Hello,

We promote a planned two-seat passenger drone at fairs and in showrooms, and we need a display model of it. The aircraft has eight propellers in four guarded pairs, a cabin with two seats side by side, and skid gear. The model has no power of any kind. Visitors may flick the propellers round, and our staff fold the gear by hand.

It should measure between 550 and 750 mm each way in plan, so that it reads from across an aisle and still fits our plinths, and stand no more than 400 mm high. One person holds it up while folding the gear, so please keep it under 2.5 kg.

The gear has to stay wherever it is left, from fully down to fully up, with no loose pieces to take out. With the gear up, the model sits in our padded cradle, which needs the lowest 120 mm of the cabin clear all round.

People lean on things. Standing, the model should carry 20 N on top besides its own weight. A push of 20 N on a skid, the cabin, an arm or a guard should break nothing and should not make the gear give way. Pressing a guard down that hard should not tip the model over. If a propeller does break, our staff must be able to change it with a screwdriver.

It lives indoors at 10 to 35 °C. Our colours are yellow and black, and the finish will be looked at closely.

We expect to need five a year. This is a mid-priced piece: looks come first, but moulds are out of the question. A 3D-printing workshop will build it. Its filament printers have a bed of 250 x 210 mm, and the assembly is done at a bench with hand tools.

Kind regards

---

**What the brief comes down to**

The hard part is the gear. It must stand like a fixed frame, fold without loose pieces and hold every pose between. I set a mass budget of 1.8 kg (18 N). Standing with 20 N on top, each of four legs then carries about 10 N. The other load case is a 20 N hand at the worst place: on a guard's outer corner it can bring about 33 N of the 38 N to one leg.

**Filling the plinth without tipping**

1. The rotor axes lie 255 mm from the centre, at 44° to the crosswise axis. With 300 mm guards the plan is 667 x 654 mm, and neighbouring guards stay 54 mm or more apart.
2. The legs lean out 16°, which sets the skids 381 mm apart. A 20 N press at a guard's side edge tips with 20 N x (333 - 190) mm = 2.9 N m, against 18 N x 190 mm = 3.4 N m from the weight.
3. Each skid is 460 mm long. If it ended at the ankles, 162 mm from the middle, a press at the rear edge would give 20 N x (327 - 162) mm = 3.3 N m against 2.9 N m at the budgeted 18 N, and the model would tip. At the 22 N now estimated it would only just stand, with 22 N x 162 mm = 3.6 N m, so the longer skid stays.

**Gear that folds inside the model's length**

4. The simplest gear has two stiff legs a side that swing the same way, as a parallelogram. The distance from hip to ankle is 232 mm, so the skid would shift by 232 mm and end 462 mm from the middle. With the guards 327 mm out on the other side, the model would be 789 mm long, and the brief allows 750 mm. I therefore give each leg a knee: a 148 mm thigh and a cranked shin with the ankle 82 mm along and 24 mm across. The thighs rise in line with the hip housing, the shins lie back under them, and the skid rises straight into a groove in the housing.
5. Standing, the knee lies about 10 mm inside the line from hip to ankle, so the weight presses it on to its stop. Each thigh also has a shoulder that bears under the hip.
6. A 73 mm link joins each thigh to a pin in a curved slot in the housing. The pin meets the slot's end in both end poses, so the link also braces the standing thigh.

**Holding any pose**

7. Latches would hold only the end poses, so friction does the work. Two cork rings in each hip and knee are squeezed between the fork's cheeks by an M3 screw and locking nut. At 160 N and a friction of 0.45, a hip holds 2 x 160 x 0.45 x 13.5 mm = 1.9 N m and a knee, at a mean radius of 8.75 mm, 1.3 N m.
8. In a level fold the ankle stays 66 mm outside the hip, and the knee moves up to 82 mm outside the ankle. At the full 2.5 kg, 6.1 N a leg needs at most 0.40 N m at the hip and 0.50 N m at the knee.
9. The stops do not block a lengthwise sway, in which one knee gives while the other hip opens. Friction alone resists it: (1.3 + 1.9 x 78/223) N m / 0.078 m = 25 N along a skid.
10. Each cheek stands back 0.3 mm from the middle plane, so the screw can draw it in. The screws are reached from outside and can be tightened again.

**Guards, arms and propellers**

11. A closed drum would hide the propellers. Each guard is two rings, 13 x 6 mm with 48 mm between them, joined by two posts and a web toward the hub. Filament would need seams in every ring, so the guard is sintered whole.
12. The arm is a separate piece with a keyed spigot, held by one screw from above. A 20 N press on the pod puts 20 N x 148.5 mm / 509 mm³ = 6 MPa on the spigot, taken as solid.
13. Each propeller is 254 mm across and clears the upper ring by 7 mm. It runs on a 3.95 mm journal in a 4 mm bore, 12 mm long, so the tip rocks by about 0.5 mm each way. An M2 screw and washer keep it on.

**Body and cabin**

14. The body carries everything. The hub sits on top, the cabin hangs from a round neck below, and a 26 x 14 mm tenon at each wing tip carries a hip housing. Separate pieces keep the insides open, so that powder can leave and screws can be reached.

**Process and material by family**

- PA12, sintered: body, cabin, hub, guards and propellers. They overfill the filament bed, leave no margin on it, or have insides and thin blades that supports would spoil. The hollow ones need openings for the powder.
- PLA, filament printed: arms, housings, legs, links, seats, headrests, hub cover, skid lugs and plugs. Housings and shins are printed solid, because screw heads bear on them at 160 N / 14.7 mm² = 11 MPa.
- ABS tube, 15 x 1.5 mm, sawn: skids.
- Turned: aluminium axles and slot pins, brass sleeves. Cut from sheet: cork rings.
- Bought: M3 and M2 screws, locking nuts, washers, heat-set inserts and steel dowels, 128 in all.
- There are no cables, because nothing is powered.

**Order of assembly**

1. Clean the prints, ream the pivots, paint with bores and friction faces masked, and set the inserts.
2. Glue the seats and headrests in through the windscreen. Screw the body to the cabin's neck from above.
3. Glue the corks into the thighs and bolt on the links. Glue the lugs and plugs to the skids, and the axles into the pods.
4. Lay two legs in an inner housing shell, drop in the slot pins and close the housing. Close the shin halves over the knees and skid lugs.
5. Tighten until a knee slips at 15 N applied at the ankle and a hip at 13 N applied at the knee.
6. Screw the gear to the wing tips. Join guards and arms to the hub, then fit the hub and its cover.
7. Fit the propellers last. One comes off again after undoing a single screw.

**Check against the brief**

- Plan 550 to 750 mm: met, 667 x 654 mm.
- Height under 400 mm: met, 363 mm over the blades.
- Mass under 2.5 kg: to be weighed. I estimate about 2.2 kg from the pieces' volumes, which is over my budget but under the limit. A standing leg then carries (22 + 20) N / 4 = 10.5 N, and the tipping sums, taken at 18 N, are on the safe side.
- Gear stays where it is left, with no loose pieces: met by calculation. The cork's friction is to be tested.
- Lowest 120 mm of the cabin clear: met, the folded skids lie 153 mm above its lowest point.
- 20 N on top: to be tested. The knees rest on their stops.
- 20 N push, gear: 25 N calculated along a skid, to be tested. It depends on the screws' setting. Across the skid, 20 N x 232 mm = 4.6 N m bends the hips, whose strength is still to be worked out.
- 20 N push, arm: 6 MPa calculated for a solid spigot, to be tested. Cabin: to be tested.
- 20 N push, guard: to be tested, and the weakest place calculated so far. A press at the upper ring's outer edge would put up to 10 N a side x 138 mm / 31 mm³ = 45 MPa of bending in a 4 mm thick ring beside a post, before any twist. That is close to what sintered PA12 stands, about 48 MPa. Both rings are therefore 6 mm thick: 10 N x 138 mm / 65 mm³ = 21 MPa, for about 0.15 kg more. The ring still bends by about 3 cm under such a press. The joint to the hub takes 20 N x 299 mm = 6.0 N m, and its screws and tab have yet to be checked for that.
- No tipping: met by calculation, 2.9 against 3.4 N m, with the centre of mass taken at the middle.
- Propellers turn at a flick: to be tested. Changed with a screwdriver: met.
- 10 to 35 °C: PLA softens only near 60 °C, but its creep under the screw heads at 35 °C isn't shown. A tightened pivot must be kept that warm and its slip force measured again. The model must not be left in a hot car.
- Yellow and black: met, by paint and black anodising, except that the small propeller screws stay bright and must be ordered black.
- Finish seen close up: open. Layer lines and grain need filling and sanding, to be judged on a painted sample.
- Five a year without moulds: met. The PLA prints fit the 250 x 210 mm bed; the PA12 pieces have to be sintered on another machine, and the workshop must say whether it has one for 300 mm guards.
- Cost: not costed. Printing and painting must be priced to see whether it is a mid-priced piece.

I accept two trade-offs. Slim rings and blades bend under a hand, so the model is carried by its body or arms. Also still open is that the pivots settle and need tightening now and then: with a fifth of the squeeze gone, a skid gives way at 20 N. They need disc springs under the screw heads, or the buyer's agreement to retightening. The last part of a knee's fold needs both knees of that side to close together.

design.py (build123d, millimetres) builds the pieces and their assembly, and ends with product, the parts list, where each made piece names the folder of its shop programs. Part 1 of 2:

FILE: design.py
"""Display model of a two-seat passenger drone: eight propellers in four guarded pairs, and skid gear that folds by hand."""

import functools
import math
from bisect import bisect
from itertools import accumulate

from build123d import *


def sin(degrees):
    return math.sin(math.radians(degrees))


def cos(degrees):
    return math.cos(math.radians(degrees))


def polar(radius, degrees, about=(0, 0)):
    return (about[0] + radius * cos(degrees), about[1] + radius * sin(degrees))


def bearing(a, b):
    return math.degrees(math.atan2(b[1] - a[1], b[0] - a[0]))


# ---- Fasteners and their holes: ISO 4762 M3, ISO 7045 M2, ISO 10511 M3, heat-set inserts
M3, M3_CLEAR, M3_RECESS = 3, 3.4, 6.2
NUT_POCKET, NUT_MOUTH = 5.7, 6.8  # across flats; round lead-in
INSERT_D, INSERT_L, INSERT_HOLE, BOSS_D = 4, 6, 8.5, 9
M2 = 2
LEAD_IN, SEAM_WIDTH, SEAM_DEPTH = 0.4, 0.8, 0.4
PLAY, SINTER_PLAY, SLIP = 0.3, 0.5, 0.1  # round small printed pegs; round large sintered ones; round a steel pin in a drilled hole
WALL, SKIN, CELL = 1.2, 1.4, 10  # of sintered and of filament prints; the widest gap that filament bridges

# ---- Leg pivots: a tongue turns on two bosses, one on each cheek of its fork, and a screw and locking nut pass through them
FORK, TONGUE = 9, 8.2
PIVOT_BORE = 9
PIVOT_SEAT, PIVOT_SCREW = 8.3, 22  # head and nut bear this far from the leg's middle plane
# Hips and knees are set by tightening: the cheeks squeeze two cork rings that are glued into the tongue. The screw is drawn up until
# a knee slips at 1.3 N m (15 N at the ankle) and a hip at 1.9 N m (13 N at the knee). At a friction of 0.45 that takes 160 N: a fifth of
# the cork's thickness, and 11 MPa under the head. A skid then bears 25 N along its length, and the half-bent gear four times the model's weight
KNEE_CORK, HIP_CORK = (22, 13), (30, 24)  # outside, bore
CORK_FREE, CORK_FITTED = 2, 1.6  # dense composition cork
CORK_SEAT = FORK / 2 - CORK_FITTED
TAKE_UP = 0.3  # there each cheek stands back so far from the middle plane, so that the screw can draw it in
HOUSING_LAND, SHIN_LAND = 48, 50  # where the halves cease to bear on each other

# ---- Landing gear, in its leaning plane: X along the model, Y up the plane, Z outward, origin between the hips
LEAN, HIP_X, HIP_Y = 16, 124, 96
THIGH, SPREAD = 148, 12.5
SHIN_REACH, SHIN_SET = 82, 24  # the ankle from the knee, along and across the shin
LEG_WIDTH = 23
SKID_D, SKID_LENGTH, ANKLE_RISE = 15, 460, 18.5
SKID_WALL, PLUG_DEPTH, GLUE_PLAY = 1.5, 8, 0.2
PLUG_HEAD, PLUG_CHAMFER = 4, 2
SKID_TUBE = SKID_LENGTH - 2 * PLUG_HEAD
LUG_R, LUG_FOOT, LUG_TOE, LUG_T = 9, 23, 2, 8.6
LUG_PEG_X, LUG_PEG_L = 15, 4
HIP_R, KNEE_R, ANKLE_R = 16.5, 12.5, 10
JOINT_GAP, EDGE = 0.5, 0.8
THIGH_FRONT = [(2, 21.5), (70, 19), (134, 12.8)]
THIGH_BACK = [(62, -12.5), (58, -13.6), (54, -17.5)]
THIGH_CHAMFER = 2
THIGH_RIBS, RIB_T = 9, 1
THIGH_ROOM = [(20, -16), (52, -16), (60, -11), (115, -11), (129, 2), (129, 10.8), (75, 16), (20, 18.5)]
THIGH_LUG, THIGH_LUG_R, THIGH_LUG_FOOT = (36, -24), 6, 15
SHIN_HEEL = [(-KNEE_R, -17), (-4.5, -29), (12, -SHIN_SET - ANKLE_R)]
SHIN_CROOK = (30, ANKLE_R - SHIN_SET)
SHIN_DOWELS, SHIN_DOWEL_D, SHIN_DOWEL_L, SHIN_DOWEL_HOLE = [(-3, -20), (57, -20)], 3, 12, 6.4
SHIN_ROOM = [(-3, -15), (-3, -26.5), (4, -30.5), (13, -32), (53, -32), (66, -20.5), (66, -16), (30, -16)]
LINK, LINK_R, LINK_WIDTH, LINK_FORK = 73, 5.5, 16, 20
LINK_EYE, SLEEVE_BORE, SLEEVE_CHAMFER = 4.5, 3.1, 0.2
SLEEVE_D, SLEEVE_L = LINK_EYE - SLIP, LINK_WIDTH + 2 * SLIP  # the link's screw and nut bear on this sleeve alone
PIN_D, SLOT_PIN_L = 4, 24
PIN_EYE = 6
SLOT_AT, SLOT_R, SLOT_WIDTH, SLOT_BEVEL = (61.5, 10), 33, PIN_D + PLAY, 1.5
HOUSING_WIDTH, HOUSING_ROOM = 25, 17
PIN_BARREL_D, PIN_BARREL_L = PIN_EYE - SLIP, HOUSING_ROOM - JOINT_GAP  # the slot pin's middle keeps it between the shells
HOUSING_TOP, HOUSING_BOTTOM = 24, -42
HOUSING_CHIN = [(73, -HIP_R), (64, -28), (54, -30), (29, HOUSING_BOTTOM)]
HOUSING_NECK = [(42, 35), (53, HOUSING_TOP)]
HOUSING_CAVITY = [(78, 22), (78, -14), (71.5, -14), (62.5, -26), (53, -28), (44, -32)]
LINK_WAY = [(53, -45), (75, -45), (75, -10), (53, -10)]  # where the links leave the housing
CAP_OUTER, CAP_INNER, CAP_TOP, CAP_CORNER = 42, 54, 51, 13
CENTRE_SCREW, TOP_SCREW, TOP_RECESS, PANEL_WIDTH = (0, -17.5), (32, 29.5), 7, 29
SHELL_SCREWS = [CENTRE_SCREW, TOP_SCREW, (-TOP_SCREW[0], TOP_SCREW[1])]
SHOULDER_AT, SHOULDER, SHOULDER_WALL, DECK_RIB = (50, 23), (30, 22), 3.6, 2  # the shells are thicker where the cap meets them
TENON, TENON_Y, TENON_DEPTH, TENON_WALL, TENON_RIB = (26, 14), 40.5, 22, 2, 16  # the wing's tenon carries the gear
TENON_TOP, MOUNT_SCREW_X, MOUNT_SCREW_L, MOUNT_GRIP = TENON_Y + TENON[1] / 2, 7, 10, 3  # two screws draw it up against the mortise's roof
VENT, VENT_Y = (26, 4), 26  # in the inner shell, under the wing

ANKLE_Y = HIP_Y + THIGH - SHIN_REACH
SKID_HOLES = [s * ANKLE_Y + t * LUG_PEG_X for s in (-1, 1) for t in (-1, 1)]
SHIN = math.hypot(SHIN_REACH, SHIN_SET)
SHIN_CRANK = math.degrees(math.atan2(SHIN_SET, SHIN_REACH))
HIP = (HIP_Y, 0)
KNEE = polar(THIGH, SPREAD - 90, HIP)
ANKLE = (ANKLE_Y, KNEE[1] - math.sqrt(SHIN**2 - (ANKLE_Y - KNEE[0]) ** 2))
SHIN_ANGLE = bearing(KNEE, ANKLE) - SHIN_CRANK
HIP_Z = SKID_D / 2 + (ANKLE_RISE - ANKLE[1]) * cos(LEAN)
HIP_RANGE = 90 - SPREAD
KNEE_RANGE = 180 + SHIN_ANGLE + HIP_RANGE


def link_ends(hip):
    """The link's eye on the thigh and its pin in the slot, with the hip opened by so many degrees."""
    lug = polar(math.hypot(*THIGH_LUG), hip + SPREAD - 90 + bearing((0, 0), THIGH_LUG), HIP)
    span = math.dist(SLOT_AT, lug)
    return lug, polar(SLOT_R, bearing(SLOT_AT, lug) - math.degrees(math.acos((SLOT_R**2 + span**2 - LINK**2) / (2 * SLOT_R * span))), SLOT_AT)


LINK_PIN, SLOT_PIN = link_ends(0)
PIN_ARC = [bearing(SLOT_AT, link_ends(hip)[1]) % 360 for hip in (0, HIP_RANGE)]
SLOT_ARC = [angle + s * math.degrees(PLAY / 2 / SLOT_R) for angle, s in zip(PIN_ARC, (1, -1))]  # the pin meets both ends, so the link braces the standing thigh
PIN_RANGE = PIN_ARC[1] - PIN_ARC[0]
LINK_RANGE = HIP_RANGE + bearing(LINK_PIN, SLOT_PIN) - bearing(*link_ends(HIP_RANGE))
ANKLE_RANGE = [-31, round(KNEE_RANGE - HIP_RANGE, 1)]  # below 0 when only the other leg is bent
GEAR = Plane(origin=(HIP_X, 0, HIP_Z), x_dir=(0, 1, 0), z_dir=(cos(LEAN), 0, sin(LEAN)))

# ---- Rotors. Heights count from the pods' middle
ROTOR_REACH, ARM_ANGLE, ARM_Z = 255, 44, 331
ROTOR = polar(ROTOR_REACH, ARM_ANGLE)
GUARD_D, UPPER_RING_D, RING_WIDTH, RING_T, RING_PITCH = 300, 294, 13, 6, 54
POST_ANGLE = 80
POST = [  # height, half angle, radius, thickness
    (-28, 10.5, 143, 8), (-24.5, 7.8, 145, 10), (-17, 4.9, 149, 11), (-8, 3.2, 151.5, 11), (2, 2.7, 152, 11), (11, 3.1, 150.5, 11), (18, 4.4, 147, 11), (24.5, 7.6, 142.5, 10), (28, 10.5, 140, 8)]
POST_FOOT = [(-26.5, 16, 143.5, 8), (-25, 12.6, 144.4, 9.4), (-24, 10.4, 145, 10), (-22.5, 8.4, 146, 10.5), (-20, 6.4, 147.5, 11)]  # it flows into the lower ring
POST_HEAD = [(21, 5.6, 145, 11), (23, 7.2, 143.5, 10.5), (24.2, 8.9, 142.6, 10.2), (25, 10.5, 142, 10), (26.5, 14, 140.5, 9)]  # and into the upper one
WEB_ANGLE = 17  # the root web is a post that is so much wider each way
WEB_BLENDS = [  # from the web's flanks into the lower and the upper ring
    [(-26.5, 18, 143.5, 8), (-25, 14, 144, 9), (-24, 11.6, 144.8, 9), (-22.5, 9.2, 146, 9), (-20, 6.8, 147.5, 9), (-17, 4.8, 149, 9)],
    [(18, 4.3, 147, 9), (21, 6.2, 145, 9), (23, 8.4, 143.6, 9), (24, 10.2, 142.5, 9), (25, 12.8, 141.4, 9), (26.5, 17, 140.5, 8)]]
WEB_BLEND_START = 9  # inside the web
ARM_ROOT_D, ARM_TIP_D, ARM_SHOULDER, ARM_DROP = 30, 22.5, 148.5, 1.6
SPIGOT_D, SPIGOT_END, SPIGOT_FLAT, ARM_SCREW_AT, ARM_SCREW_L = 18, 178, 7.5, 167, 10  # from the rotor's axis
SPIGOT_TOP, SPIGOT_WALL, ARM_BULKHEAD = SPIGOT_FLAT - ARM_DROP, 2, 5
POD_D, POD_END_D, POD_HEIGHT, POD_BOSS_D, POD_BOSS = 30, 21.5, 44, 13, 2.5
POD_ROOM = [(0, -10.5), (5.5, -10.5), (5.5, -19), (10.3, -19), (13.4, -5), (13.4, 1), (3.4, 11), (0, 11)]
PAD_R, PAD_WIDTH, PAD_HEIGHT, PAD_EDGE, POD_BLEND = 18.5, 13, 23, 2.5, 8
PROP_D, PROP_HUB_D, PROP_HUB_T, PROP_LIFT = 254, 10, 3.2, 1  # the hub stands so far off the pod, clear of the blades' roots
BLADE = [  # chord, thickness and pitch angle, at even steps from the hub to the tip
    (8, 3, 0), (12, 2.6, 15), (19, 2.2, 22), (23, 2, 23), (21.5, 1.8, 20), (19.5, 1.7, 18), (17, 1.6, 16), (14.5, 1.5, 14), (12, 1.4, 13), (9, 1.3, 11), (5, 1.2, 10)]
BLADE_ROOT, BLADE_TIP_R = 2.5, 3.5
POD_END = POD_HEIGHT / 2 + POD_BOSS
PROP_Z = POD_END + PROP_LIFT + PROP_HUB_T / 2
# Each hub reaches into the pod, and runs on one end of the axle that is glued through it: a blade's tip rocks by 0.5
PROP_BORE, PROP_BEARING, PROP_NECK_D, PROP_PLAY, PROP_FLOAT, PROP_GAP = 4, 12, 7, 0.05, 0.5, 0.5
AXLE_D, AXLE_FOOT_HOLE, AXLE_STOP, AXLE_THREAD, AXLE_DRILL, M2_CORE = 6, 5, POD_ROOM[0][1], 6.5, 7.5, 1.6
JOURNAL_D, AXLE_FOOT_D = PROP_BORE - PROP_PLAY, AXLE_FOOT_HOLE - SLIP
AXLE_END = PROP_Z + (PROP_HUB_T + PROP_FLOAT) / 2
AXLE_SHOULDER = AXLE_END - PROP_BEARING - PROP_FLOAT
PROP_WASHER, PROP_WASHER_T, PROP_SCREW_L = (6, 2.2), 0.5, 6

# ---- Hub: the saddle between the four guards
HUB_BOTTOM, HUB_REACH = -29, 103
HUB_FLARE = [(142, 28.5), (153, 22.5), (170, 14), (200, 5), (256, 0)]  # its top: distance from the nearest rotor, height
HUB_WAIST, HUB_SIDE, HUB_FRONT, HUB_NOTCH = (76, 94), (96, 24), (30, 106), (31, 80)  # its plan
HUB_TUCK = [12, 5, 1, 0, 1, 4, 8, 11, 12]  # how far its flanks draw in, at the heights of POST
GUARD_RECESS = (15, 10)  # oblong, toward the arm
GUARD_SCREW, GUARD_SCREW_L = (46, -9), 12  # beside the arm, height
TAB, TAB_Y, TAB_TOP, TAB_SCREW_AT, TAB_RIB = (14, 9, 11), -32, 6, 8.5, 4  # the guard's tab in the hub: length, width, height
COVER_R, COVER_SEAT, COVER_RISE, COVER_RIM, COVER_SCREW_R = 49, -2, 9, 5, 41
HUB_SCREW_R, DECK_SCREW_L, DECK_D, DECK_BORE, DECK_LIP, LIP_T, POWDER_PORT, DRIVER_HOLE = 30, 8, 108, 102, 3, 2, 46, 9

# ---- Body: heights count from the neck's seam
NECK_Z, NECK_R, NECK_SEAM = 242, 66, 0.6
DECK = ARM_Z + HUB_BOTTOM - NECK_Z
FUSELAGE = [  # distance from the middle, half width, bottom, top, fullness
    (138, 6, 36, 41, 2.4), (136, 15, 31, 47, 2.5), (130, 22, 25, 55, 2.8), (119, 27, 18, 65, 3.1), (102, 30, 12, 77, 3.3), (82, 30.3, 9, 87, 3.4), (45, 30.3, 7, 95, 3.4)]
FUSELAGE_MID = 38
WING = [(0, 116, 5, 59, 43), (38, 109, 7, 58.5, 41.5), (76, 92, 14.5, 54.5, 38), (114, 73, 28.5, 46, 36)]  # distance out, half chord, bottom, top, leading edge
COLLAR = [(NECK_R - 1, NECK_SEAM), (71, 9), (85, 19)]
WING_BLEND, COLLAR_BLEND = 4, 6
CABIN_SCREW_R, BODY_FLOOR, HUB_POST_D = 42, 2.5, 6

# ---- Cabin: heights count from its lowest point
CABIN_Z = 38
CABIN_TOP = NECK_Z - CABIN_Z
CABIN = [  # height, half width, front, back, fullness behind and before, widest line
    (0, 12, -102, -36, 2.4, 2.4, -70), (1.5, 21, -117, -14, 2.6, 2.6, -63), (6, 34, -132, 14, 3, 2.8, -50), (15, 52, -142, 44, 3.8, 2.9, -32), (31, 71, -151, 70, 4.5, 3, -20),
    (52, 82, -156, 84, 4.6, 3.1, -18), (78, 84, -153, 90, 4.6, 3.1, -18), (104, 83.5, -138, 91, 4.6, 3.1, -18), (131, 82.5, -116, 87, 4.6, 3.1, -18), (152, 80.5, -94, 79, 4, 2.8, -15),
    (166, 73.5, -77, 72, 2.6, 2.3, -7), (178, 68.5, -69, 68, 2, 2, -1), *((z, NECK_R, -NECK_R, NECK_R, 2, 2, 0) for z in (CABIN_TOP - 6, CABIN_TOP + 45))]
CABIN_WALL, CABIN_FLOOR, CEILING, CEILING_RECESS = 1.4, 29, 175, 10
FLOOR_PORT, FLOOR_PORT_Y, PLINTH = 14, 38, (9, 44)
WINDSCREEN = [(-74, 174), (-66, 168), (-63.5, 156), (-65, 143), (-77, 127), (-90, 100), (-96, 71), (-100, 55), (-109, 43), (-122, 36), (-135, 34)]
WINDOW = [(5, 59.5), (22, 66), (32, 85), (36, 108), (32, 133), (18, 150), (-8, 155), (-42, 143), (-62, 124), (-75, 97), (-76, 78), (-68, 65), (-52, 59.5)]
DOOR = [(-8, 161), (-45, 149), (-68, 127), (-83, 95), (-88, 66), (-81, 47), (-52, 37), (-15, 34), (18, 34), (33, 44), (40, 72), (42, 108), (38, 136), (22, 155)]
CONSOLE_TOP, CONSOLE_HALF, CONSOLE_FOOT, CONSOLE_BACK = 79, 14, 20, [(-143, 79), (-86, 27)]
FOOT_REST, FOOT_REST_Y = [(22, 28), (22, 42), (50, 42), (58, 35), (58, 28)], (-110, -100)
SEAT_X, SEAT_WIDTH, SEAT_Z = 35.5, 69, CABIN_FLOOR + 4
SEAT_PEGS, PEG_D, PEG_L, PEG_SLOT = [-14, 14], 5, 3.5, 1
SEAT_FRONT, SEAT_CUSHION, SEAT_HEEL, SEAT_RECLINE, SEAT_BACK, SEAT_T, BOLSTER = -30, 8, 19, 17, 89, 8, 10
BELT_AT, BELT_WIDTH, BELT_T, BUCKLE_AT, BUCKLE, BUCKLE_T = 12, 15, 6.5, (3.8, 15), (6.6, 13), 9
HEADREST, HEADREST_GAP, HEADREST_POSTS, HEADREST_POST_D, HEADREST_POST_L = (42, 15, 6), 3.6, 20, 3, 16
POST_HOLE = (HEADREST_POST_L - HEADREST_GAP) / 2


# ---- Smooth bodies

def section(x, y0, y1, z0, z1, n, mid):
    """The outline across X at x: y0 to y1 wide at height mid, z0 to z1 high. n, above and below: 2 is an ellipse, 6 nearly square."""
    y, half, edges = (y0 + y1) / 2, (y1 - y0) / 2, []
    for high, power in zip((z1 - mid, z0 - mid), n):
        turns = [k * math.pi / 400 for k in range(401)]
        rise = [abs(math.sin(t)) ** (2 / power) if 0 < k < 400 else 0 for k, t in enumerate(turns)]
        fine = [Vector(x, y + half * math.copysign(abs(math.cos(t)) ** (2 / power), math.cos(t)), mid + high * r) for t, r in zip(turns, rise)]
        run = [0, *accumulate((b - a).length for a, b in zip(fine, fine[1:]))]
        spots = [(bisect(run, s := run[-1] * k / 12) - 1, s) for k in range(1, 12)]
        points = [fine[0], *(fine[i] + (fine[i + 1] - fine[i]) * ((s - run[i]) / (run[i + 1] - run[i])) for i, s in spots), fine[-1]]
        ways = [Vector(0, 0, way * high).normalized() * (run[-1] / 12) for way in (1, -1)]
        edges.append(Edge.make_spline(points, ways, parameters=list(range(13)), scale=False))
    return Wire(edges)


def even(rows, count):
    """Rows at even steps, on curves that pass through the given ones and never overshoot them."""
    steps = [math.hypot(b[0] - a[0], max(abs(v - u) for u, v in zip(a[1:5], b[1:5]))) for a, b in zip(rows, rows[1:])]
    rates = [[(v - u) / h for u, v in zip(a, b)] for a, b, h in zip(rows, rows[1:], steps)]
    slopes = [rates[0], *([2 * p * q / (p + q) if p * q > 0 else 0 for p, q in zip(a, b)] for a, b in zip(rates, rates[1:])), rates[-1]]
    out = []
    for i in range(count):
        s, k = i * sum(steps) / (count - 1), 0
        while k < len(steps) - 1 and s > steps[k]:
            s, k = s - steps[k], k + 1
        t, h = s / steps[k], steps[k]
        out.append([(1 + 2 * t) * (1 - t) ** 2 * a + t * (1 - t) ** 2 * h * p + t * t * (3 - 2 * t) * b + t * t * (t - 1) * h * q for a, b, p, q in zip(rows[k], rows[k + 1], slopes[k], slopes[k + 1])])
    return out


def smooth(rows, at, count, wall=0.0, ends=(0, 0)):
    """A solid along X through rows (x, y0, y1, z0, z1, n above, n below, mid). With wall: the room inside it, its ends moved in by ends."""
    if wall:
        fine = even(rows, 8 * count)
        near = lambda x: min(fine, key=lambda r: abs(r[0] - x))
        inner = []
        for r in even(rows, count):
            x = min(max(r[0], rows[0][0] + ends[0]), rows[-1][0] - ends[1])
            reach = [(q, math.sqrt(wall**2 - (q[0] - x) ** 2)) for q in fine if abs(q[0] - x) < wall] or [(near(x), wall)]
            sides = [way * max(way * q[i] + d for q, d in reach) for i, way in ((1, 1), (2, -1), (3, 1), (4, -1))]
            if not inner or x > inner[-1][0] + 0.2:
                inner.append((x, *sides, *near(x)[5:]))
        rows = inner
    return Solid.make_loft([at * section(*r[:5], r[5:7], r[7]) for r in even(rows, count)])


def mirrored(points):
    """A half outline at +X, top to bottom, closed by its mirror image."""
    return [*points, *((-x, y) for x, y in reversed(points))]


def bore(at, way, d, depth, mode=Mode.SUBTRACT):
    """A round hole (or, added, a boss) from a point along a direction."""
    add(Solid.make_cylinder(d / 2, depth, Plane(origin=at, z_dir=way)), mode=mode)


def lead_in(at, way, d, mode=Mode.SUBTRACT):
    """The chamfer at the mouth of a hole."""
    add(Solid.make_cone(d / 2 + LEAD_IN, d / 2, LEAD_IN, Plane(origin=at, z_dir=way)), mode=mode)


def socket(at, way, d, depth, mode=Mode.SUBTRACT):
    """A round hole with a lead-in."""
    bore(at, way, d, depth, mode)
    lead_in(at, way, d, mode)


def peg(at, way, d, length):
    """A round peg with a chamfered end."""
    bore(at, way, d, length - LEAD_IN, Mode.ADD)
    add(Solid.make_cone(d / 2, d / 2 - LEAD_IN, LEAD_IN, Plane(origin=at, z_dir=way).offset(length - LEAD_IN)))


def ease(part):
    """Lead-in chamfers round both flat sides of a tongue or bar."""
    chamfer([edge for face in part.faces().filter_by(Axis.Z) for edge in face.outer_wire().edges()], LEAD_IN)


def pivot_boss(at, side, short):
    """Half of a pivot, on the cheek at that side of the fork; it ends so far short of the middle plane."""
    peg((*at, side * FORK / 2), (0, 0, -side), PIVOT_BORE - PLAY, FORK / 2 - short)


def eye(at, d, width):
    """A bore through a tongue or link, with a lead-in at both ends."""
    socket((*at, width / 2), (0, 0, -1), d, width)
    lead_in((*at, -width / 2), (0, 0, 1), d)


def nut_pocket(at, face):
    """A hexagon pocket with a round mouth, from a side face (at height face) down to the pivot's seat."""
    way = -math.copysign(1, face)
    with BuildSketch(Plane.XY.offset(face)) as hexagon:
        with Locations(at):
            RegularPolygon(NUT_POCKET / 2, 6, major_radius=False)
    return [Solid.extrude(hexagon.sketch.face(), (0, 0, way * (abs(face) - PIVOT_SEAT))), Solid.make_cylinder(NUT_MOUTH / 2, 1, Plane(origin=(*at, face), z_dir=(0, 0, way)))]


# ---- Guards, hub and cover

def post(rows):
    """A waisted post between the rings, or one end of it, about +X."""
    wires = []
    for z, half, radius, thick in rows:
        inner, outer, tip = radius - thick / 2, radius + thick / 2, half + math.degrees(thick / 2 / radius)
        spot = lambda r, a: Vector(*polar(r, a), z)
        along = lambda a: Vector(-sin(a), cos(a), 0)
        wires.append(Wire([Edge.make_three_point_arc(spot(outer, -half), spot(outer, 0), spot(outer, half)),
                           Edge.make_spline([spot(outer, half), spot(radius, tip), spot(inner, half)], [along(half), -along(half)], scale=False),
                           Edge.make_three_point_arc(spot(inner, half), spot(inner, 0), spot(inner, -half)),
                           Edge.make_spline([spot(inner, -half), spot(radius, -tip), spot(outer, -half)], [-along(-half), along(-half)], scale=False)]))
    return Solid.make_loft(wires)


@functools.cache
def saddle(wall=0.0):
    """The quarter of the hub at +X, +Y, which flows into the root web of its guard; with wall, the room inside."""
    wires, inward = [], ARM_ANGLE + 180
    for (z, half, radius, thick), tuck in zip(POST, HUB_TUCK):
        z = HUB_BOTTOM + wall if z == POST[0][0] else z
        half, inner, outer = half + WEB_ANGLE, radius - thick / 2, radius + thick / 2
        spot = lambda r, a: Vector(*polar(r, inward + a, ROTOR), z)
        flanks = []
        for s, middle, end, way in ((1, polar(tuck / 2, 125, HUB_SIDE), (HUB_WAIST[0] - tuck, 0), (0, -1, 0)), (-1, polar(0.8 * tuck, -20, HUB_FRONT), (0, HUB_WAIST[1] - tuck), (-1, 0, 0))):
            along = Vector(-sin(inward + s * half), cos(inward + s * half), 0) * s
            points = [spot(inner, s * half), spot(radius, s * (half + math.degrees(thick / 2 / radius))), spot(outer + 0.5, s * half), Vector(*middle, z), Vector(*end, z)]
            flank = Edge.make_spline(points, [along, Vector(way)], scale=False)
            if wall:
                steps = (0, 0.04, 0.08, 0.12, 0.17, 0.25, 0.4, 0.6, 0.8, 1)
                flank = Edge.make_spline([flank @ t + (flank % t).cross(Vector(0, 0, s * 1.35 * wall)) for t in steps], [along, Vector(way)], scale=False)
            flanks.append(flank)
        side, front = flanks
        wires.append(Wire([Edge.make_three_point_arc(front @ 0, spot(inner + 1.35 * wall, 0), side @ 0), side, Edge.make_line(side @ 1, (0, 0, z)), Edge.make_line((0, 0, z), front @ 1), front]))
    with BuildPart() as quarter:
        add(Solid.make_loft(wires))
        with BuildSketch(Plane(origin=(*ROTOR, 0), x_dir=(1, 0, 0), z_dir=(0, -1, 0))):
            with BuildLine():
                top = Spline(*[(r, z - 1.1 * wall) for r, z in HUB_FLARE])
                Polyline(top @ 1, (HUB_FLARE[-1][0], RING_PITCH), (120, RING_PITCH), (120, (top @ 0).Y), top @ 0)
            make_face()
        revolve(axis=Axis((*ROTOR, 0), (0, 0, 1)), mode=Mode.SUBTRACT)
        with Locations((0, HUB_NOTCH[1] - wall, 0)):
            Box(2 * (HUB_NOTCH[0] + wall), 60, 2 * RING_PITCH, align=(Align.CENTER, Align.MIN, Align.CENTER), mode=Mode.SUBTRACT)
    return quarter.part


ARM_FRAME = Pos(*ROTOR) * Rot(0, 0, ARM_ANGLE)  # of the rear right rotor: X runs outward along the arm
GUARD_JOINT = HUB_REACH - ROTOR_REACH


def spigot_socket(start, end):
    """The keyed socket for an arm's spigot, in the arm's frame. Its screw draws the spigot up against the roof."""
    with BuildSketch(Plane.YZ.offset(start)) as keyed:
        with Locations((0, -ARM_DROP)):
            Circle((SPIGOT_D + SINTER_PLAY) / 2)
        with Locations((0, SPIGOT_TOP)):
            Rectangle(2 * SPIGOT_D, 2 * SPIGOT_FLAT + SINTER_PLAY, align=(Align.CENTER, Align.MAX), mode=Mode.INTERSECT)
    return Solid.extrude(keyed.sketch.face(), (end - start, 0, 0))


@functools.cache
def make_guard_right():
    recess = (GUARD_SCREW[0] - (GUARD_RECESS[0] - GUARD_RECESS[1]) / 2, GUARD_SCREW[1])
    with BuildPart() as pocket:  # the web is hollow from behind, but for its bosses and a rib
        add(saddle(WALL).moved(ARM_FRAME.inverse()))
        bore((GUARD_JOINT - 1, 0, -ARM_DROP), (1, 0, 0), ARM_ROOT_D + 4, 40)
        with BuildSketch(Plane.YZ.offset(GUARD_JOINT - 1)):
            with Locations(recess):
                SlotOverall(*(size + 3 for size in GUARD_RECESS))
        extrude(amount=40, mode=Mode.SUBTRACT)
        with Locations((GUARD_JOINT, TAB_Y, TAB_TOP - TAB[2] / 2)):
            Box(80, *TAB[1:], mode=Mode.SUBTRACT)
            Box(80, TAB_RIB, 2 * RING_PITCH, mode=Mode.SUBTRACT)
    with BuildPart() as tab:
        with Locations((GUARD_JOINT, TAB_Y, TAB_TOP)):
            Box(*TAB, align=(Align.MAX, Align.CENTER, Align.MAX))
        chamfer(tab.edges().group_by(Axis.X)[0], EDGE)
        socket((GUARD_JOINT - TAB_SCREW_AT, TAB_Y, TAB_TOP), (0, 0, -1), INSERT_D, INSERT_HOLE)
    with BuildPart() as guard:
        with BuildSketch(Plane.XZ):
            with Locations(((GUARD_D - RING_WIDTH) / 2, -RING_PITCH / 2), ((UPPER_RING_D - RING_WIDTH) / 2, RING_PITCH / 2)):
                RectangleRounded(RING_WIDTH, RING_T, RING_T / 2 - 0.2)
        revolve(axis=Axis.Z)
        for angle in (POST_ANGLE, -POST_ANGLE):
            add(post([*POST_FOOT, *POST[2:-2], *POST_HEAD]).rotate(Axis.Z, angle))
        add(saddle().moved(ARM_FRAME.inverse()).split(Plane.YZ.offset(GUARD_JOINT)) - pocket.part)
        for rows in WEB_BLENDS:
            blend = post(rows).split(Plane.XZ.offset(WEB_BLEND_START)).rotate(Axis.Z, 180 - WEB_ANGLE)
            add([blend, blend.mirror(Plane.XZ)])
        # seat and keyed socket of the arm
        bore((-ARM_SHOULDER, 0, -ARM_DROP), (1, 0, 0), ARM_ROOT_D + 2 * PLAY, 10)
        add(spigot_socket(GUARD_JOINT, -ARM_SHOULDER), mode=Mode.SUBTRACT)
        lead_in((-ARM_SHOULDER, 0, -ARM_DROP), (-1, 0, 0), SPIGOT_D + SINTER_PLAY)
        # the screw beside the arm, and the tab that a second one holds from above
        bore((GUARD_JOINT, *GUARD_SCREW), (1, 0, 0), M3_CLEAR, 10)
        with BuildSketch(Plane.YZ.offset(GUARD_JOINT + GUARD_SCREW_L - INSERT_L)):
            with Locations(recess):
                SlotOverall(*GUARD_RECESS)
        extrude(amount=25, mode=Mode.SUBTRACT)
        add(tab.part)
    return guard.part


def make_guard_left():
    with BuildPart() as guard:
        add(mirror(make_guard_right(), Plane.XZ, mode=Mode.PRIVATE))
    return guard.part


def four_quarters(quarter):
    half = quarter + quarter.mirror(Plane.YZ)
    return half + half.mirror(Plane.XZ)


def make_hub():
    joint = Plane(ARM_FRAME * Plane.YZ.offset(GUARD_JOINT).location)
    top_screws = [((-ARM_SCREW_AT, 0, SPIGOT_TOP), ARM_SCREW_L), ((GUARD_JOINT - TAB_SCREW_AT, TAB_Y, TAB_TOP), GUARD_SCREW_L)]
    socket_length, tab_room = SPIGOT_END + GUARD_JOINT + SINTER_PLAY, [size + SINTER_PLAY for size in TAB]
    with BuildPart() as fittings:  # what stands in the room of one quarter, in the arm's frame
        bore((GUARD_JOINT, 0, -ARM_DROP), (-1, 0, 0), SPIGOT_D + 2 * SPIGOT_WALL, socket_length + SPIGOT_WALL, Mode.ADD)
        with Locations((GUARD_JOINT, 0, 0)):
            Box(socket_length, SPIGOT_WALL, 2 * RING_PITCH, align=(Align.MAX, Align.CENTER, Align.CENTER))
        with Locations((GUARD_JOINT, TAB_Y, TAB_TOP + WALL)):
            Box(tab_room[0] + WALL, *(size + 2 * WALL for size in tab_room[1:]), align=(Align.MAX, Align.CENTER, Align.MAX))
        for at, _ in top_screws:
            bore(at, (0, 0, 1), BOSS_D, RING_PITCH, Mode.ADD)
        bore((GUARD_JOINT, *GUARD_SCREW), (-1, 0, 0), BOSS_D, INSERT_HOLE + 2, Mode.ADD)
    with BuildPart() as holes:
        add(spigot_socket(GUARD_JOINT - socket_length, GUARD_JOINT))
        with Locations((GUARD_JOINT, TAB_Y, TAB_TOP)):
            Box(*tab_room, align=(Align.MAX, Align.CENTER, Align.MAX))
        for (x, y, z), length in top_screws:
            bore((x, y, z - 1), (0, 0, 1), M3_CLEAR, RING_PITCH, Mode.ADD)
            bore((x, y, z + length - INSERT_L), (0, 0, 1), M3_RECESS, RING_PITCH, Mode.ADD)
        socket((GUARD_JOINT, *GUARD_SCREW), (-1, 0, 0), INSERT_D, INSERT_HOLE, Mode.ADD)
    room = saddle(WALL).split(joint.offset(-WALL), Keep.BOTTOM) - fittings.part.moved(ARM_FRAME)
    quarter = saddle().split(joint, Keep.BOTTOM) - room - holes.part.moved(ARM_FRAME)
    with BuildPart() as hub:
        add(four_quarters(quarter))
        # rim and posts for the cover
        with BuildSketch(Plane.XY.offset(COVER_SEAT - 2)):
            Circle(COVER_R + 2)
        extrude(amount=5.5)
        with BuildSketch(Plane.XY.offset(COVER_SEAT - 2)):
            Circle(COVER_R - 3)
        extrude(amount=20, mode=Mode.SUBTRACT)
        with BuildSketch(Plane.XY.offset(HUB_BOTTOM)):
            with PolarLocations(COVER_SCREW_R, 4, 45):
                Circle(BOSS_D / 2 - 0.3)
        extrude(amount=COVER_SEAT - HUB_BOTTOM)
        bore((0, 0, COVER_SEAT), (0, 0, 1), 2 * (COVER_R + SINTER_PLAY), 20)
        for k in range(4):
            socket((*polar(COVER_SCREW_R, 45 + 90 * k), COVER_SEAT), (0, 0, -1), INSERT_D, INSERT_HOLE)
        # locating lip, screw seats, and the driver's way down to the cabin's screws
        peg((0, 0, HUB_BOTTOM), (0, 0, -1), DECK_BORE - 2 * SINTER_PLAY, DECK_LIP)
        bore((0, 0, HUB_BOTTOM), (0, 0, -1), DECK_BORE - 2 * (SINTER_PLAY + LIP_T), DECK_LIP)
        for k in range(4):
            at = (*polar(HUB_SCREW_R, 45 + 90 * k), HUB_BOTTOM)
            bore(at, (0, 0, 1), BOSS_D + 1, BODY_FLOOR, Mode.ADD)
            bore(at, (0, 0, 1), M3_CLEAR, BODY_FLOOR)
            bore((*polar(CABIN_SCREW_R, 90 * k), HUB_BOTTOM), (0, 0, 1), DRIVER_HOLE, WALL)
        bore((0, 0, HUB_BOTTOM), (0, 0, 1), POWDER_PORT, WALL)
    return hub.part


def make_hub_cover():
    with BuildPart() as cover:
        with BuildSketch(Plane.XZ):
            with BuildLine():
                crown = TangentArc((0, COVER_RISE), (COVER_R, COVER_RIM), tangent=(1, 0))
                lining = TangentArc((0, COVER_RISE - SKIN), (COVER_R - 3, COVER_RIM - SKIN), tangent=(1, 0))
                Polyline(crown @ 1, (COVER_R, LEAD_IN), (COVER_R - LEAD_IN, 0), (COVER_R - 3, 0), lining @ 1)
                Line(lining @ 0, crown @ 0)
            make_face()
        revolve(axis=Axis.Z)
        with PolarLocations(COVER_SCREW_R, 4, 45):
            Cylinder(BOSS_D / 2 + 1, COVER_RIM + 0.2, align=(Align.CENTER, Align.CENTER, Align.MIN))
        with Locations((0, 0, COVER_RISE)), PolarLocations(COVER_SCREW_R, 4, 45):
            CounterBoreHole(M3_CLEAR / 2, M3_RECESS / 2, COVER_RISE - BODY_FLOOR)
    return cover.part


# ---- Arms and propellers

def make_arm():
    with BuildPart() as arm:
        # the pod: a barrel with a boss at each end
        with BuildSketch(Plane.XZ):
            with BuildLine():
                ThreePointArc((POD_END_D / 2, -POD_HEIGHT / 2), (POD_D / 2, 0), (POD_END_D / 2, POD_HEIGHT / 2))
                for s in (1, -1):
                    Polyline((POD_END_D / 2, s * POD_HEIGHT / 2), (POD_BOSS_D / 2 + 1, s * (POD_HEIGHT / 2 + 1)), (POD_BOSS_D / 2, s * POD_END), (0, s * POD_END))
                Line((0, -POD_END), (0, POD_END))
            make_face()
        revolve(axis=Axis.Z)
        # the tapered arm, which flows into the pod
        with BuildSketch(Plane.XZ.shift_origin((0, 0, -ARM_DROP))):
            Polygon((0, 0), (0, ARM_TIP_D / 2), (-ARM_SHOULDER, ARM_ROOT_D / 2), (-ARM_SHOULDER, SPIGOT_D / 2), (1 - SPIGOT_END, SPIGOT_D / 2), (-SPIGOT_END, SPIGOT_D / 2 - 1), (-SPIGOT_END, 0), align=None)
        revolve(axis=Axis((0, 0, -ARM_DROP), (1, 0, 0)))
        fillet(arm.edges(Select.NEW), POD_BLEND)
        # three pads
        with BuildPart(mode=Mode.PRIVATE) as pad:
            with BuildSketch(Plane.XZ):
                with BuildLine():
                    crown = ThreePointArc((PAD_R - 1.2, -PAD_HEIGHT / 2), (PAD_R, 0), (PAD_R - 1.2, PAD_HEIGHT / 2))
                    Polyline(crown @ 1, (8, PAD_HEIGHT / 2), (8, -PAD_HEIGHT / 2), crown @ 0)
                make_face()
            revolve(axis=Axis.Z)
            Box(2 * PAD_R, PAD_WIDTH, 2 * PAD_HEIGHT, align=(Align.MIN, Align.CENTER, Align.CENTER), mode=Mode.INTERSECT)
            fillet(pad.faces().filter_by(GeomType.REVOLUTION).sort_by(Axis.X)[-1].edges(), PAD_EDGE)
        for angle in (-90, 0, 90):
            add(pad.part.rotate(Axis.Z, angle))
        # arm and pod are hollow, with roofs that print without support
        for x in (ARM_BULKHEAD - ARM_SHOULDER, -POD_D / 2):
            d = ARM_TIP_D - (ARM_ROOT_D - ARM_TIP_D) * x / ARM_SHOULDER
            with BuildSketch(Plane.YZ.offset(x)):
                with Locations((0, -ARM_DROP)):
                    RegularPolygon(d / 2 - WALL, 8, rotation=22.5)
        loft(mode=Mode.SUBTRACT)
        with BuildSketch(Plane.XZ):
            Polygon(*POD_ROOM, align=None)
        revolve(axis=Axis.Z, mode=Mode.SUBTRACT)
        # key flats, wells for the propellers' hubs, the axle's two seats and the insert for the cross screw
        for s in (1, -1):
            with Locations((-ARM_SHOULDER, 0, s * (SPIGOT_FLAT + 5) - ARM_DROP)):
                Box(SPIGOT_END, SPIGOT_D, 10, align=(Align.MAX, Align.CENTER, Align.CENTER), mode=Mode.SUBTRACT)
            socket((0, 0, s * POD_END), (0, 0, -s), PROP_NECK_D + 2 * PROP_GAP, POD_END - AXLE_SHOULDER + PROP_GAP)
        socket((0, 0, AXLE_SHOULDER - PROP_GAP), (0, 0, -1), AXLE_D + SLIP, AXLE_SHOULDER)
        bore((0, 0, 0), (0, 0, -1), AXLE_FOOT_HOLE, POD_END)
        socket((-ARM_SCREW_AT, 0, SPIGOT_TOP), (0, 0, -1), INSERT_D, INSERT_HOLE)
    return arm.part


@functools.cache
def make_propeller_ccw():
    with BuildPart(mode=Mode.PRIVATE) as blade:
        for k, (chord, thick, pitch) in enumerate(BLADE):
            with BuildSketch(Plane.YZ.offset(BLADE_ROOT + k * (PROP_D / 2 - BLADE_ROOT) / (len(BLADE) - 1))):
                with Locations(Rot(0, 0, pitch)):
                    SlotOverall(chord, thick)
        loft()
        with BuildSketch():  # the round tip
            with Locations((PROP_D / 2 - BLADE_TIP_R, 0)):
                Rectangle(2 * BLADE_TIP_R, 4 * BLADE_TIP_R, align=(Align.MIN, Align.CENTER))
            with Locations((PROP_D / 2 - BLADE_TIP_R - SLIP, 0)):
                Circle(BLADE_TIP_R, mode=Mode.SUBTRACT)
        extrude(amount=PROP_HUB_T, both=True, mode=Mode.SUBTRACT)
    with BuildPart() as propeller:
        Cylinder(PROP_HUB_D / 2, PROP_HUB_T)
        add([blade.part, blade.part.rotate(Axis.Z, 180)])
        peg((0, 0, 0), (0, 0, -1), PROP_NECK_D, PROP_BEARING - PROP_HUB_T / 2)
        socket((0, 0, PROP_HUB_T / 2 - PROP_BEARING), (0, 0, 1), PROP_BORE, PROP_BEARING)
    return propeller.part


def make_propeller_cw():
    with BuildPart() as propeller:
        add(mirror(make_propeller_ccw(), Plane.XZ, mode=Mode.PRIVATE))
    return propeller.part


# ---- Body

def fuselage(wall=0.0):
    rows = [(s * y, -half, half, z0, z1, n, n, FUSELAGE_MID) for s, table in ((-1, FUSELAGE), (1, FUSELAGE[::-1])) for y, half, z0, z1, n in table]
    with BuildPart() as spine:
        add(smooth(rows, Plane(origin=(0, 0, 0), x_dir=(0, 1, 0), z_dir=(0, 0, 1)), 30, wall, (wall + 1, wall + 1)))
        with Locations((0, 0, DECK - wall)):
            Box(100, 2 * (HUB_NOTCH[1] + JOINT_GAP + wall), 60, align=(Align.CENTER, Align.CENTER, Align.MIN), mode=Mode.SUBTRACT)
    return spine.part


WING_TIP = Plane(Pos(0, 0, -NECK_Z) * GEAR.offset(-HOUSING_WIDTH / 2).location)


def wing(wall=0.0):
    rows = [(s * x, *sizes) for s, table in ((-1, WING[:0:-1]), (1, WING)) for x, *sizes in table]
    stubs = Solid.make_loft([section(x, 1.2 * wall - chord, chord - 1.2 * wall, z0 + 1.1 * wall, z1 - 1.1 * wall, (2.6, 2.8), edge) for x, chord, z0, z1, edge in rows])
    tip = WING_TIP.offset(-2 * wall)
    return stubs.split(tip, Keep.BOTTOM).split(Plane(Rot(0, 0, 180) * tip.location), Keep.BOTTOM)


def collar(wall=0.0):
    with BuildPart() as ring:
        with BuildSketch(Plane.XZ):
            with BuildLine():
                flare = ThreePointArc(*[(r - wall, z + (BODY_FLOOR - NECK_SEAM) * bool(wall)) for r, z in COLLAR])
                Polyline(flare @ 1, (0, (flare @ 1).Y), (0, (flare @ 0).Y), flare @ 0)
            make_face()
        revolve(axis=Axis.Z)
    return ring.part


def make_body():
    tips = [Plane(Rot(0, 0, turn) * WING_TIP.location) for turn in (0, 180)]
    with BuildPart() as tenon:
        with BuildSketch():
            with Locations((0, TENON_Y)):
                RectangleRounded(*TENON, 2)
        extrude(amount=TENON_DEPTH)
        chamfer(tenon.edges().group_by(Axis.Z)[-1], EDGE)
        for s in (1, -1):
            socket((s * MOUNT_SCREW_X, TENON_TOP, HOUSING_WIDTH / 2), (0, -1, 0), INSERT_D, INSERT_HOLE)
    with BuildPart() as room:
        add([wing(WALL), fuselage(WALL), collar(WALL)])
        for tip in tips:  # the tenon's side walls run on into the wing as ribs
            with Locations(tip), Locations(*mirrored([((TENON[0] - TENON_WALL) / 2, TENON_Y)])):
                Box(TENON_WALL, 4 * TENON[1], TENON_RIB, align=(Align.CENTER, Align.CENTER, Align.MAX), mode=Mode.SUBTRACT)
    with BuildPart() as body:
        add(wing())
        for shape, blend in ((fuselage(), WING_BLEND), (collar(), COLLAR_BLEND)):
            add(shape)
            fillet(body.edges(Select.NEW), blend)
        bore((0, 0, DECK), (0, 0, -1), DECK_D, 10, Mode.ADD)
        add(room.part, mode=Mode.SUBTRACT)
        bore((0, 0, DECK), (0, 0, -1), DECK_BORE, 12)
        # spigot in the neck, posts for the hub, screw holes for the cabin
        peg((0, 0, NECK_SEAM), (0, 0, -1), 2 * (NECK_R - CABIN_WALL - SINTER_PLAY), NECK_SEAM + DECK_LIP)
        bore((0, 0, 0), (0, 0, -1), 2 * (NECK_R - CABIN_WALL - SINTER_PLAY - LIP_T), DECK_LIP)
        for k in range(4):
            x, y = polar(HUB_SCREW_R, 45 + 90 * k)
            bore((x, y, DECK), (0, 0, -1), HUB_POST_D, DECK - 1, Mode.ADD)
            bore((x, y, DECK), (0, 0, -1), BOSS_D - 0.6, INSERT_HOLE + 2, Mode.ADD)
            socket((x, y, DECK), (0, 0, -1), INSERT_D, INSERT_HOLE)
            bore((*polar(CABIN_SCREW_R, 90 * k), 0), (0, 0, 1), BOSS_D + 2, 1, Mode.ADD)
            bore((*polar(CABIN_SCREW_R, 90 * k), 0), (0, 0, 1), M3_CLEAR, BODY_FLOOR + 1)
        bore((0, 0, 0), (0, 0, 1), POWDER_PORT, BODY_FLOOR + 1)
        # a tenon at each wing tip, hollow at its root
        for tip in tips:
            add(tenon.part.moved(tip.location))
            with Locations(tip), Locations((0, TENON_Y, (HOUSING_WIDTH - BOSS_D) / 2)):
                Box(*(size - 2 * TENON_WALL - PLAY for size in TENON), HOUSING_WIDTH / 2, align=(Align.CENTER, Align.CENTER, Align.MAX), mode=Mode.SUBTRACT)
    return body.part


# ---- Cabin and seats

def cabin_skin(wall=0.0):
    """The egg and its neck, which is cut to height. With wall, the room inside."""
    rows = [(z, -half, half, front, back, behind, before, mid) for z, half, front, back, behind, before, mid in CABIN]
    return smooth(rows, Plane(origin=(0, 0, 0), x_dir=(0, 0, 1), z_dir=(0, 1, 0)), 32, wall, (wall, 0)).split(Plane.XY.offset(CABIN_TOP), Keep.BOTTOM)


def console(wall=0.0):
    """The block at the front sill; it runs out through the cabin's nose."""
    with BuildPart() as block:
        with BuildSketch(Plane.XZ.offset(80)) as front:
            sill = WINDSCREEN[-1][1]
            Polygon(*mirrored([(CONSOLE_HALF - wall, CONSOLE_TOP - wall), (CONSOLE_FOOT - wall, sill - 12)])[::-1], align=None)
            fillet(front.vertices().group_by(Axis.Y)[-1], 4 - wall)
        extrude(amount=90)
        with BuildSketch(Plane.YZ):
            (top_y, top_z), (foot_y, foot_z) = CONSOLE_BACK
            Polygon((-175, 0), (foot_y - 1.5 * wall, 0), (foot_y - 1.5 * wall, foot_z), (top_y - 1.5 * wall - 5.5, top_z + 5), (-175, top_z + 5), align=None)
        extrude(amount=50, both=True, mode=Mode.INTERSECT)
    return block.part


def make_cabin():
    sill = WINDSCREEN[-1][1]
    with BuildPart() as partitions:  # what stands inside the shell
        for z in (CABIN_FLOOR - WALL, CEILING):
            with Locations((0, 0, z)):
                Box(200, 340, WALL, align=(Align.CENTER, Align.CENTER, Align.MIN))
        add(console())
        add(console(CABIN_WALL), mode=Mode.SUBTRACT)
    with BuildPart() as windscreen:
        with BuildSketch(Plane.YZ):
            with BuildLine():
                rim = Spline(*WINDSCREEN, tangents=((1, 0), (-1, 0)), tangent_scalars=(1, 1))
                Polyline(rim @ 1, (-175, sill), (-175, WINDSCREEN[0][1]), rim @ 0)
            make_face()
        extrude(amount=100, both=True)
        # the sill sweeps up into the console
        with BuildSketch(Plane.XZ.offset(136)) as sweep_up:
            Polygon(*mirrored([(CONSOLE_HALF - 1, CONSOLE_TOP), (CONSOLE_FOOT - 1.8, sill - 0.1), (45, sill - 0.1), (45, sill - 5)])[::-1], align=None)
            fillet(sweep_up.vertices().filter_by_position(Axis.X, -20, 20).group_by(Axis.Y)[0], 12)
            with Locations((0, sill + 14)):
                Rectangle(60, CONSOLE_TOP, align=(Align.CENTER, Align.MIN), mode=Mode.SUBTRACT)
        extrude(amount=40, mode=Mode.SUBTRACT)
        add(console(), mode=Mode.SUBTRACT)
    with BuildPart() as seam:
        with BuildSketch(Plane.YZ.offset(60)):
            middle = [sum(p[i] for p in DOOR) / len(DOOR) for i in (0, 1)]
            for inset, mode in ((0, Mode.ADD), (SEAM_WIDTH, Mode.SUBTRACT)):
                with BuildLine():
                    Spline(*[polar(inset, bearing(p, middle), p) for p in DOOR], periodic=True)
                make_face(mode=mode)
        extrude(amount=30)
        mirror(about=Plane.YZ)
        add(cabin_skin(SEAM_DEPTH), mode=Mode.SUBTRACT)
    room = cabin_skin(CABIN_WALL) - partitions.part
    with BuildPart() as cabin:
        add(cabin_skin())
        add(seam.part, mode=Mode.SUBTRACT)
        add(room, mode=Mode.SUBTRACT)
        add(windscreen.part, mode=Mode.SUBTRACT)
        with BuildSketch(Plane.YZ):
            with BuildLine():
                arch = Spline(*WINDOW, tangents=((1, 0), (1, 0)), tangent_scalars=(1, 1))
                Line(arch @ 1, arch @ 0)
            make_face()
        extrude(amount=100, both=True, mode=Mode.SUBTRACT)
        # foot rests
        with BuildSketch(Plane.XZ.offset(-FOOT_REST_Y[1])) as rests:
            Polygon(*FOOT_REST[::-1], align=None)
            fillet(rests.vertices().group_by(Axis.Y)[-1], 2)
            mirror(about=Plane.YZ)
        extrude(amount=FOOT_REST_Y[1] - FOOT_REST_Y[0])
        # plinths and pegs for the seats, and holes that let the powder out
        for x in (SEAT_X, -SEAT_X):
            with Locations((x, 0, CABIN_FLOOR - 0.5)):
                Box(*PLINTH, SEAT_Z - CABIN_FLOOR + 0.5, align=(Align.CENTER, Align.CENTER, Align.MIN))
            for y in SEAT_PEGS:
                peg((x, y, SEAT_Z), (0, 0, 1), PEG_D, PEG_L)
            bore((x, FLOOR_PORT_Y, CABIN_FLOOR), (0, 0, -1), FLOOR_PORT, 2 * WALL)
        # four bosses over the ceiling carry the cabin
        for k in range(4):
            x, y = polar(CABIN_SCREW_R, 90 * k)
            bore((x, y, CEILING + 0.5), (0, 0, 1), CEILING_RECESS + 2 * CABIN_WALL, CABIN_TOP - CEILING - 0.5, Mode.ADD)
            bore((x, y, CEILING), (0, 0, 1), CEILING_RECESS, CABIN_TOP - CEILING - INSERT_HOLE - 2)
            socket((x, y, CABIN_TOP), (0, 0, -1), INSERT_D, INSERT_HOLE)
    return cabin.part


BACKREST = Plane(origin=(0, SEAT_HEEL, 0), x_dir=(1, 0, 0), z_dir=(0, -cos(SEAT_RECLINE), sin(SEAT_RECLINE)))  # Y runs up the back, Z toward the sitter

def make_seat():
    with BuildPart() as seat:
        with BuildSketch(BACKREST.offset(-SEAT_T)) as back:
            Rectangle(SEAT_WIDTH, SEAT_BACK, align=(Align.CENTER, Align.MIN))
            fillet(back.vertices().group_by(Axis.Y)[-1], 2)
        extrude(amount=SEAT_T)
        # side bolsters, and the lap belt with its buckle
        for s in (1, -1):
            bore(BACKREST.from_local_coords((s * (SEAT_WIDTH - BOLSTER - 1) / 2, 3, 0)), BACKREST.y_dir, BOLSTER, SEAT_BACK - 4, Mode.ADD)
        with BuildSketch(BACKREST):
            with Locations((0, BELT_AT)):
                Rectangle(SEAT_WIDTH - 2, BELT_WIDTH)
        extrude(amount=BELT_T)
        with BuildSketch(BACKREST):
            with Locations(*mirrored([BUCKLE_AT])):
                RectangleRounded(*BUCKLE, 2)
        extrude(amount=BUCKLE_T)
        # cushion
        with BuildSketch() as cushion:
            with Locations((0, SEAT_FRONT)):
                Rectangle(SEAT_WIDTH, SEAT_HEEL + SEAT_T - SEAT_FRONT, align=(Align.CENTER, Align.MIN))
            fillet(cushion.vertices().group_by(Axis.Y)[0], 8)
        extrude(amount=SEAT_CUSHION)
        split(bisect_by=Plane.XY)
        # back and cushion are hollowed from behind and from below
        with BuildSketch(BACKREST.offset(-SEAT_T)):
            with Locations((0, SEAT_BACK / 2 + 1)):
                RectangleRounded(SEAT_WIDTH - 6, SEAT_BACK - 2 * POST_HOLE - 6, 3)
        extrude(amount=SEAT_T - SKIN, mode=Mode.SUBTRACT)
        with BuildSketch():
            with Locations((0, (SEAT_FRONT + SEAT_HEEL) / 2 + 2)):
                RectangleRounded(SEAT_WIDTH - 4, SEAT_HEEL - SEAT_FRONT, 6)
            Rectangle(PLINTH[0], 2 * SEAT_WIDTH, mode=Mode.SUBTRACT)
        extrude(amount=SEAT_CUSHION - SKIN, mode=Mode.SUBTRACT)
        # the front peg locates the seat, and the rear one aims it in a slot
        socket((0, SEAT_PEGS[0], 0), (0, 0, 1), PEG_D + PLAY, PEG_L + 1)
        for flare, depth, taper in ((0, PEG_L + 1, 0), (2 * LEAD_IN, LEAD_IN, 45)):
            with BuildSketch():
                with Locations((0, SEAT_PEGS[1])):
                    SlotCenterToCenter(PEG_SLOT, PEG_D + PLAY + flare, rotation=90)
            extrude(amount=depth, taper=taper, mode=Mode.SUBTRACT)
        for s in (1, -1):
            socket(BACKREST.from_local_coords((s * HEADREST_POSTS / 2, SEAT_BACK, -SEAT_T / 2)), -BACKREST.y_dir, HEADREST_POST_D + 2 * SLIP, POST_HOLE)
    return seat.part


def make_headrest():
    width, height, thick = HEADREST
    with BuildPart() as headrest:
        with BuildSketch():
            with Locations((0, HEADREST_GAP + height / 2)):
                RectangleRounded(width, height, 5)
        extrude(amount=thick / 2, both=True)
        fillet(headrest.edges().group_by(Axis.Z)[-1], 1.2)
        chamfer(headrest.edges().group_by(Axis.Z)[0], EDGE)
        for s in (1, -1):
            socket((s * HEADREST_POSTS / 2, HEADREST_GAP, 0), (0, 1, 0), HEADREST_POST_D + 2 * SLIP, POST_HOLE)
    return headrest.part


# ---- Landing gear

def housing_cap(wall=0.0):
    """The block that meets the wing tip; its top is level. With wall, the room inside it."""
    half = HOUSING_WIDTH / 2 - wall
    with BuildPart() as cap:
        with BuildSketch(Plane.XZ.offset(5 - HOUSING_TOP)) as plan:
            Polygon(*mirrored([(CAP_OUTER - wall, half), (CAP_INNER - 2 * wall, -half)])[::-1], align=None)
            fillet(plan.vertices().group_by(Axis.Y)[-1], CAP_CORNER - wall)
        extrude(amount=-CAP_TOP)
        split(bisect_by=Plane(origin=(0, CAP_TOP - 1.5 * wall, HOUSING_WIDTH / 2), z_dir=(0, cos(LEAN), sin(LEAN))), keep=Keep.BOTTOM)
    return cap.part


def pin_slot():
    """The curved slot through both shells, bevelled at each face."""
    half, r = HOUSING_WIDTH / 2, SLOT_WIDTH / 2
    flank = [(r + SLOT_BEVEL, half), (r, half - SLOT_BEVEL), (r, SLOT_BEVEL - half), (r + SLOT_BEVEL, -half)]
    ends = [Plane(Pos(*polar(SLOT_R, angle, SLOT_AT)) * Rot(0, 0, angle) * Rot(90, 0, 0)) for angle in SLOT_ARC]
    with BuildPart(mode=Mode.PRIVATE) as slot:
        with BuildSketch(ends[0]):
            Polygon(*mirrored(flank)[::-1], align=None)
        revolve(axis=Axis((*SLOT_AT, 0), (0, 0, 1)), revolution_arc=SLOT_ARC[1] - SLOT_ARC[0])
        for end, turn in zip(ends, (-1, 1)):
            with BuildSketch(end):
                Polygon((0, -half), *flank[::-1], (0, half), align=None)
            revolve(axis=Axis(end.origin, (0, 0, turn)), revolution_arc=180)
    return slot.part


@functools.cache
def housing():
    """Both shells of a hip housing in one."""
    half, stop = HOUSING_WIDTH / 2, HIP_Y + THIGH_FRONT[0][0]
    slot_line = Edge.make_circle(SLOT_R, Plane((*SLOT_AT, 0)), *SLOT_ARC)
    with BuildPart() as room:  # for the links, round the bosses and the slots' rims
        with BuildSketch():
            Polygon(*mirrored(HOUSING_CAVITY)[::-1], align=None)
        extrude(amount=half - SKIN, both=True)
        with BuildSketch():
            Polygon(*LINK_WAY, align=None)
            mirror(about=Plane.YZ)
        extrude(amount=HOUSING_ROOM / 2, both=True)
        add(housing_cap(SKIN))
        for s in (1, -1):
            with BuildSketch(Plane.XY.offset(s * half)):
                SlotArc(slot_line, SLOT_WIDTH + SLOT_BEVEL + 2 * SKIN)
                mirror(about=Plane.YZ)
            extrude(amount=-s * (half - HOUSING_ROOM / 2), mode=Mode.SUBTRACT)
        with BuildSketch():
            with Locations(CENTRE_SCREW):
                Circle(BOSS_D / 2 + 1)
            with Locations(TOP_SCREW):
                Circle(TOP_RECESS)
            with Locations((TOP_SCREW[0], HOUSING_TOP)):
                Rectangle(HIP_Y, DECK_RIB, align=(Align.MIN, Align.MAX))
            with Locations((0, TENON_Y - TENON[1] / 2 - SINTER_PLAY)):
                Rectangle(TOP_SCREW[0], DECK_RIB, align=(Align.MIN, Align.MAX))
            mirror(about=Plane.YZ)
            with Locations((0, TENON_Y - SINTER_PLAY / 2)):
                Rectangle(*(size + SINTER_PLAY + 2 * TENON_WALL for size in TENON))
        extrude(amount=half, both=True, mode=Mode.SUBTRACT)
        with Locations(*mirrored([SHOULDER_AT])), Locations((0, 0, half), (0, 0, -half)):
            Box(*SHOULDER, 2 * SHOULDER_WALL, mode=Mode.SUBTRACT)
        with Locations((0, TOP_SCREW[1], half)):  # behind the panel's seam
            Box(2 * TOP_SCREW[0], TENON[1], 4 * SKIN, mode=Mode.SUBTRACT)
        for s in (1, -1):
            bore((s * MOUNT_SCREW_X, TENON_TOP, 0), (0, 1, 0), BOSS_D + 1, TENON[1])
    with BuildPart() as shells:
        with BuildSketch() as side:
            Polygon(*mirrored([*HOUSING_NECK, (stop, HOUSING_TOP), (stop, 0), (HIP_Y, -HIP_R), *HOUSING_CHIN])[::-1], align=None)
            with Locations(HIP, (-HIP_Y, 0)):
                Circle(HIP_R)
            fillet([v for v in side.vertices() if (round(abs(v.X)), round(v.Y)) in HOUSING_CHIN[1:]], 6)
        extrude(amount=half, both=True)
        chamfer([edge for face in shells.faces().filter_by(Axis.Z) for edge in face.edges()], EDGE)
        add(housing_cap())
        # the groove in which the folded skid lies
        bore((-HIP_Y, -SHIN_SET - ANKLE_RISE, 0), (1, 0, 0), SKID_D + 2, 2 * HIP_Y)
        add(room.part, mode=Mode.SUBTRACT)
        # forks for the thighs, and the curved slots that guide and stop the links' pins
        with BuildSketch():
            with Locations((HIP_Y, HIP_R + EDGE)):
                Rectangle(2 * (HIP_R + LINK_R), 40, align=(Align.CENTER, Align.MAX))
            mirror(about=Plane.YZ)
        extrude(amount=FORK / 2, both=True, mode=Mode.SUBTRACT)
        add([pin_slot(), pin_slot().mirror(Plane.YZ)], mode=Mode.SUBTRACT)
        # toward the hips the shells stand apart, and each carries half of the pivot
        with Locations(*mirrored([HIP])):
            Box(2 * (HIP_Y - HOUSING_LAND), 4 * CAP_TOP, 2 * TAKE_UP, mode=Mode.SUBTRACT)
        for at in mirrored([HIP]):
            for side in (1, -1):
                pivot_boss(at, side, TAKE_UP)
        for x, y in (HIP, (-HIP_Y, 0), *SHELL_SCREWS):
            bore((x, y, -half), (0, 0, 1), M3_CLEAR, HOUSING_WIDTH)
        # the mortise for the wing's tenon, and its screws in the parting face
        with BuildSketch(Plane.XY.offset(-half)):
            with Locations((0, TENON_TOP)):
                RectangleRounded(*(size + SINTER_PLAY for size in TENON), 2, align=(Align.CENTER, Align.MAX))
        extrude(amount=TENON_DEPTH + 2 * SINTER_PLAY, mode=Mode.SUBTRACT)
        for s in (1, -1):
            bore((s * MOUNT_SCREW_X, TENON_Y, 0), (0, 1, 0), M3_CLEAR, TENON[1])
            bore((s * MOUNT_SCREW_X, TENON_TOP + MOUNT_GRIP, 0), (0, 1, 0), M3_RECESS, TENON[1])
    return shells.part


def make_housing_outer():
    with BuildPart() as shell:
        add(housing())
        split(bisect_by=Plane.XY, keep=Keep.TOP)
        for x, y in (HIP, (-HIP_Y, 0), CENTRE_SCREW):
            bore((x, y, PIVOT_SEAT), (0, 0, 1), M3_RECESS, 5)
        for s in (1, -1):
            bore((s * TOP_SCREW[0], TOP_SCREW[1], PIVOT_SEAT), (0, 0, 1), TOP_RECESS, HOUSING_WIDTH / 2)
        # the seam round the panel between the top screws
        with BuildSketch(Plane.XY.offset(HOUSING_WIDTH / 2)):
            with Locations((0, HOUSING_TOP + 1)):
                RectangleRounded(PANEL_WIDTH, CAP_TOP, 4, align=(Align.CENTER, Align.MIN))
            offset(amount=-SEAM_WIDTH, mode=Mode.SUBTRACT)
        extrude(amount=-SEAM_DEPTH, mode=Mode.SUBTRACT)
    return shell.part
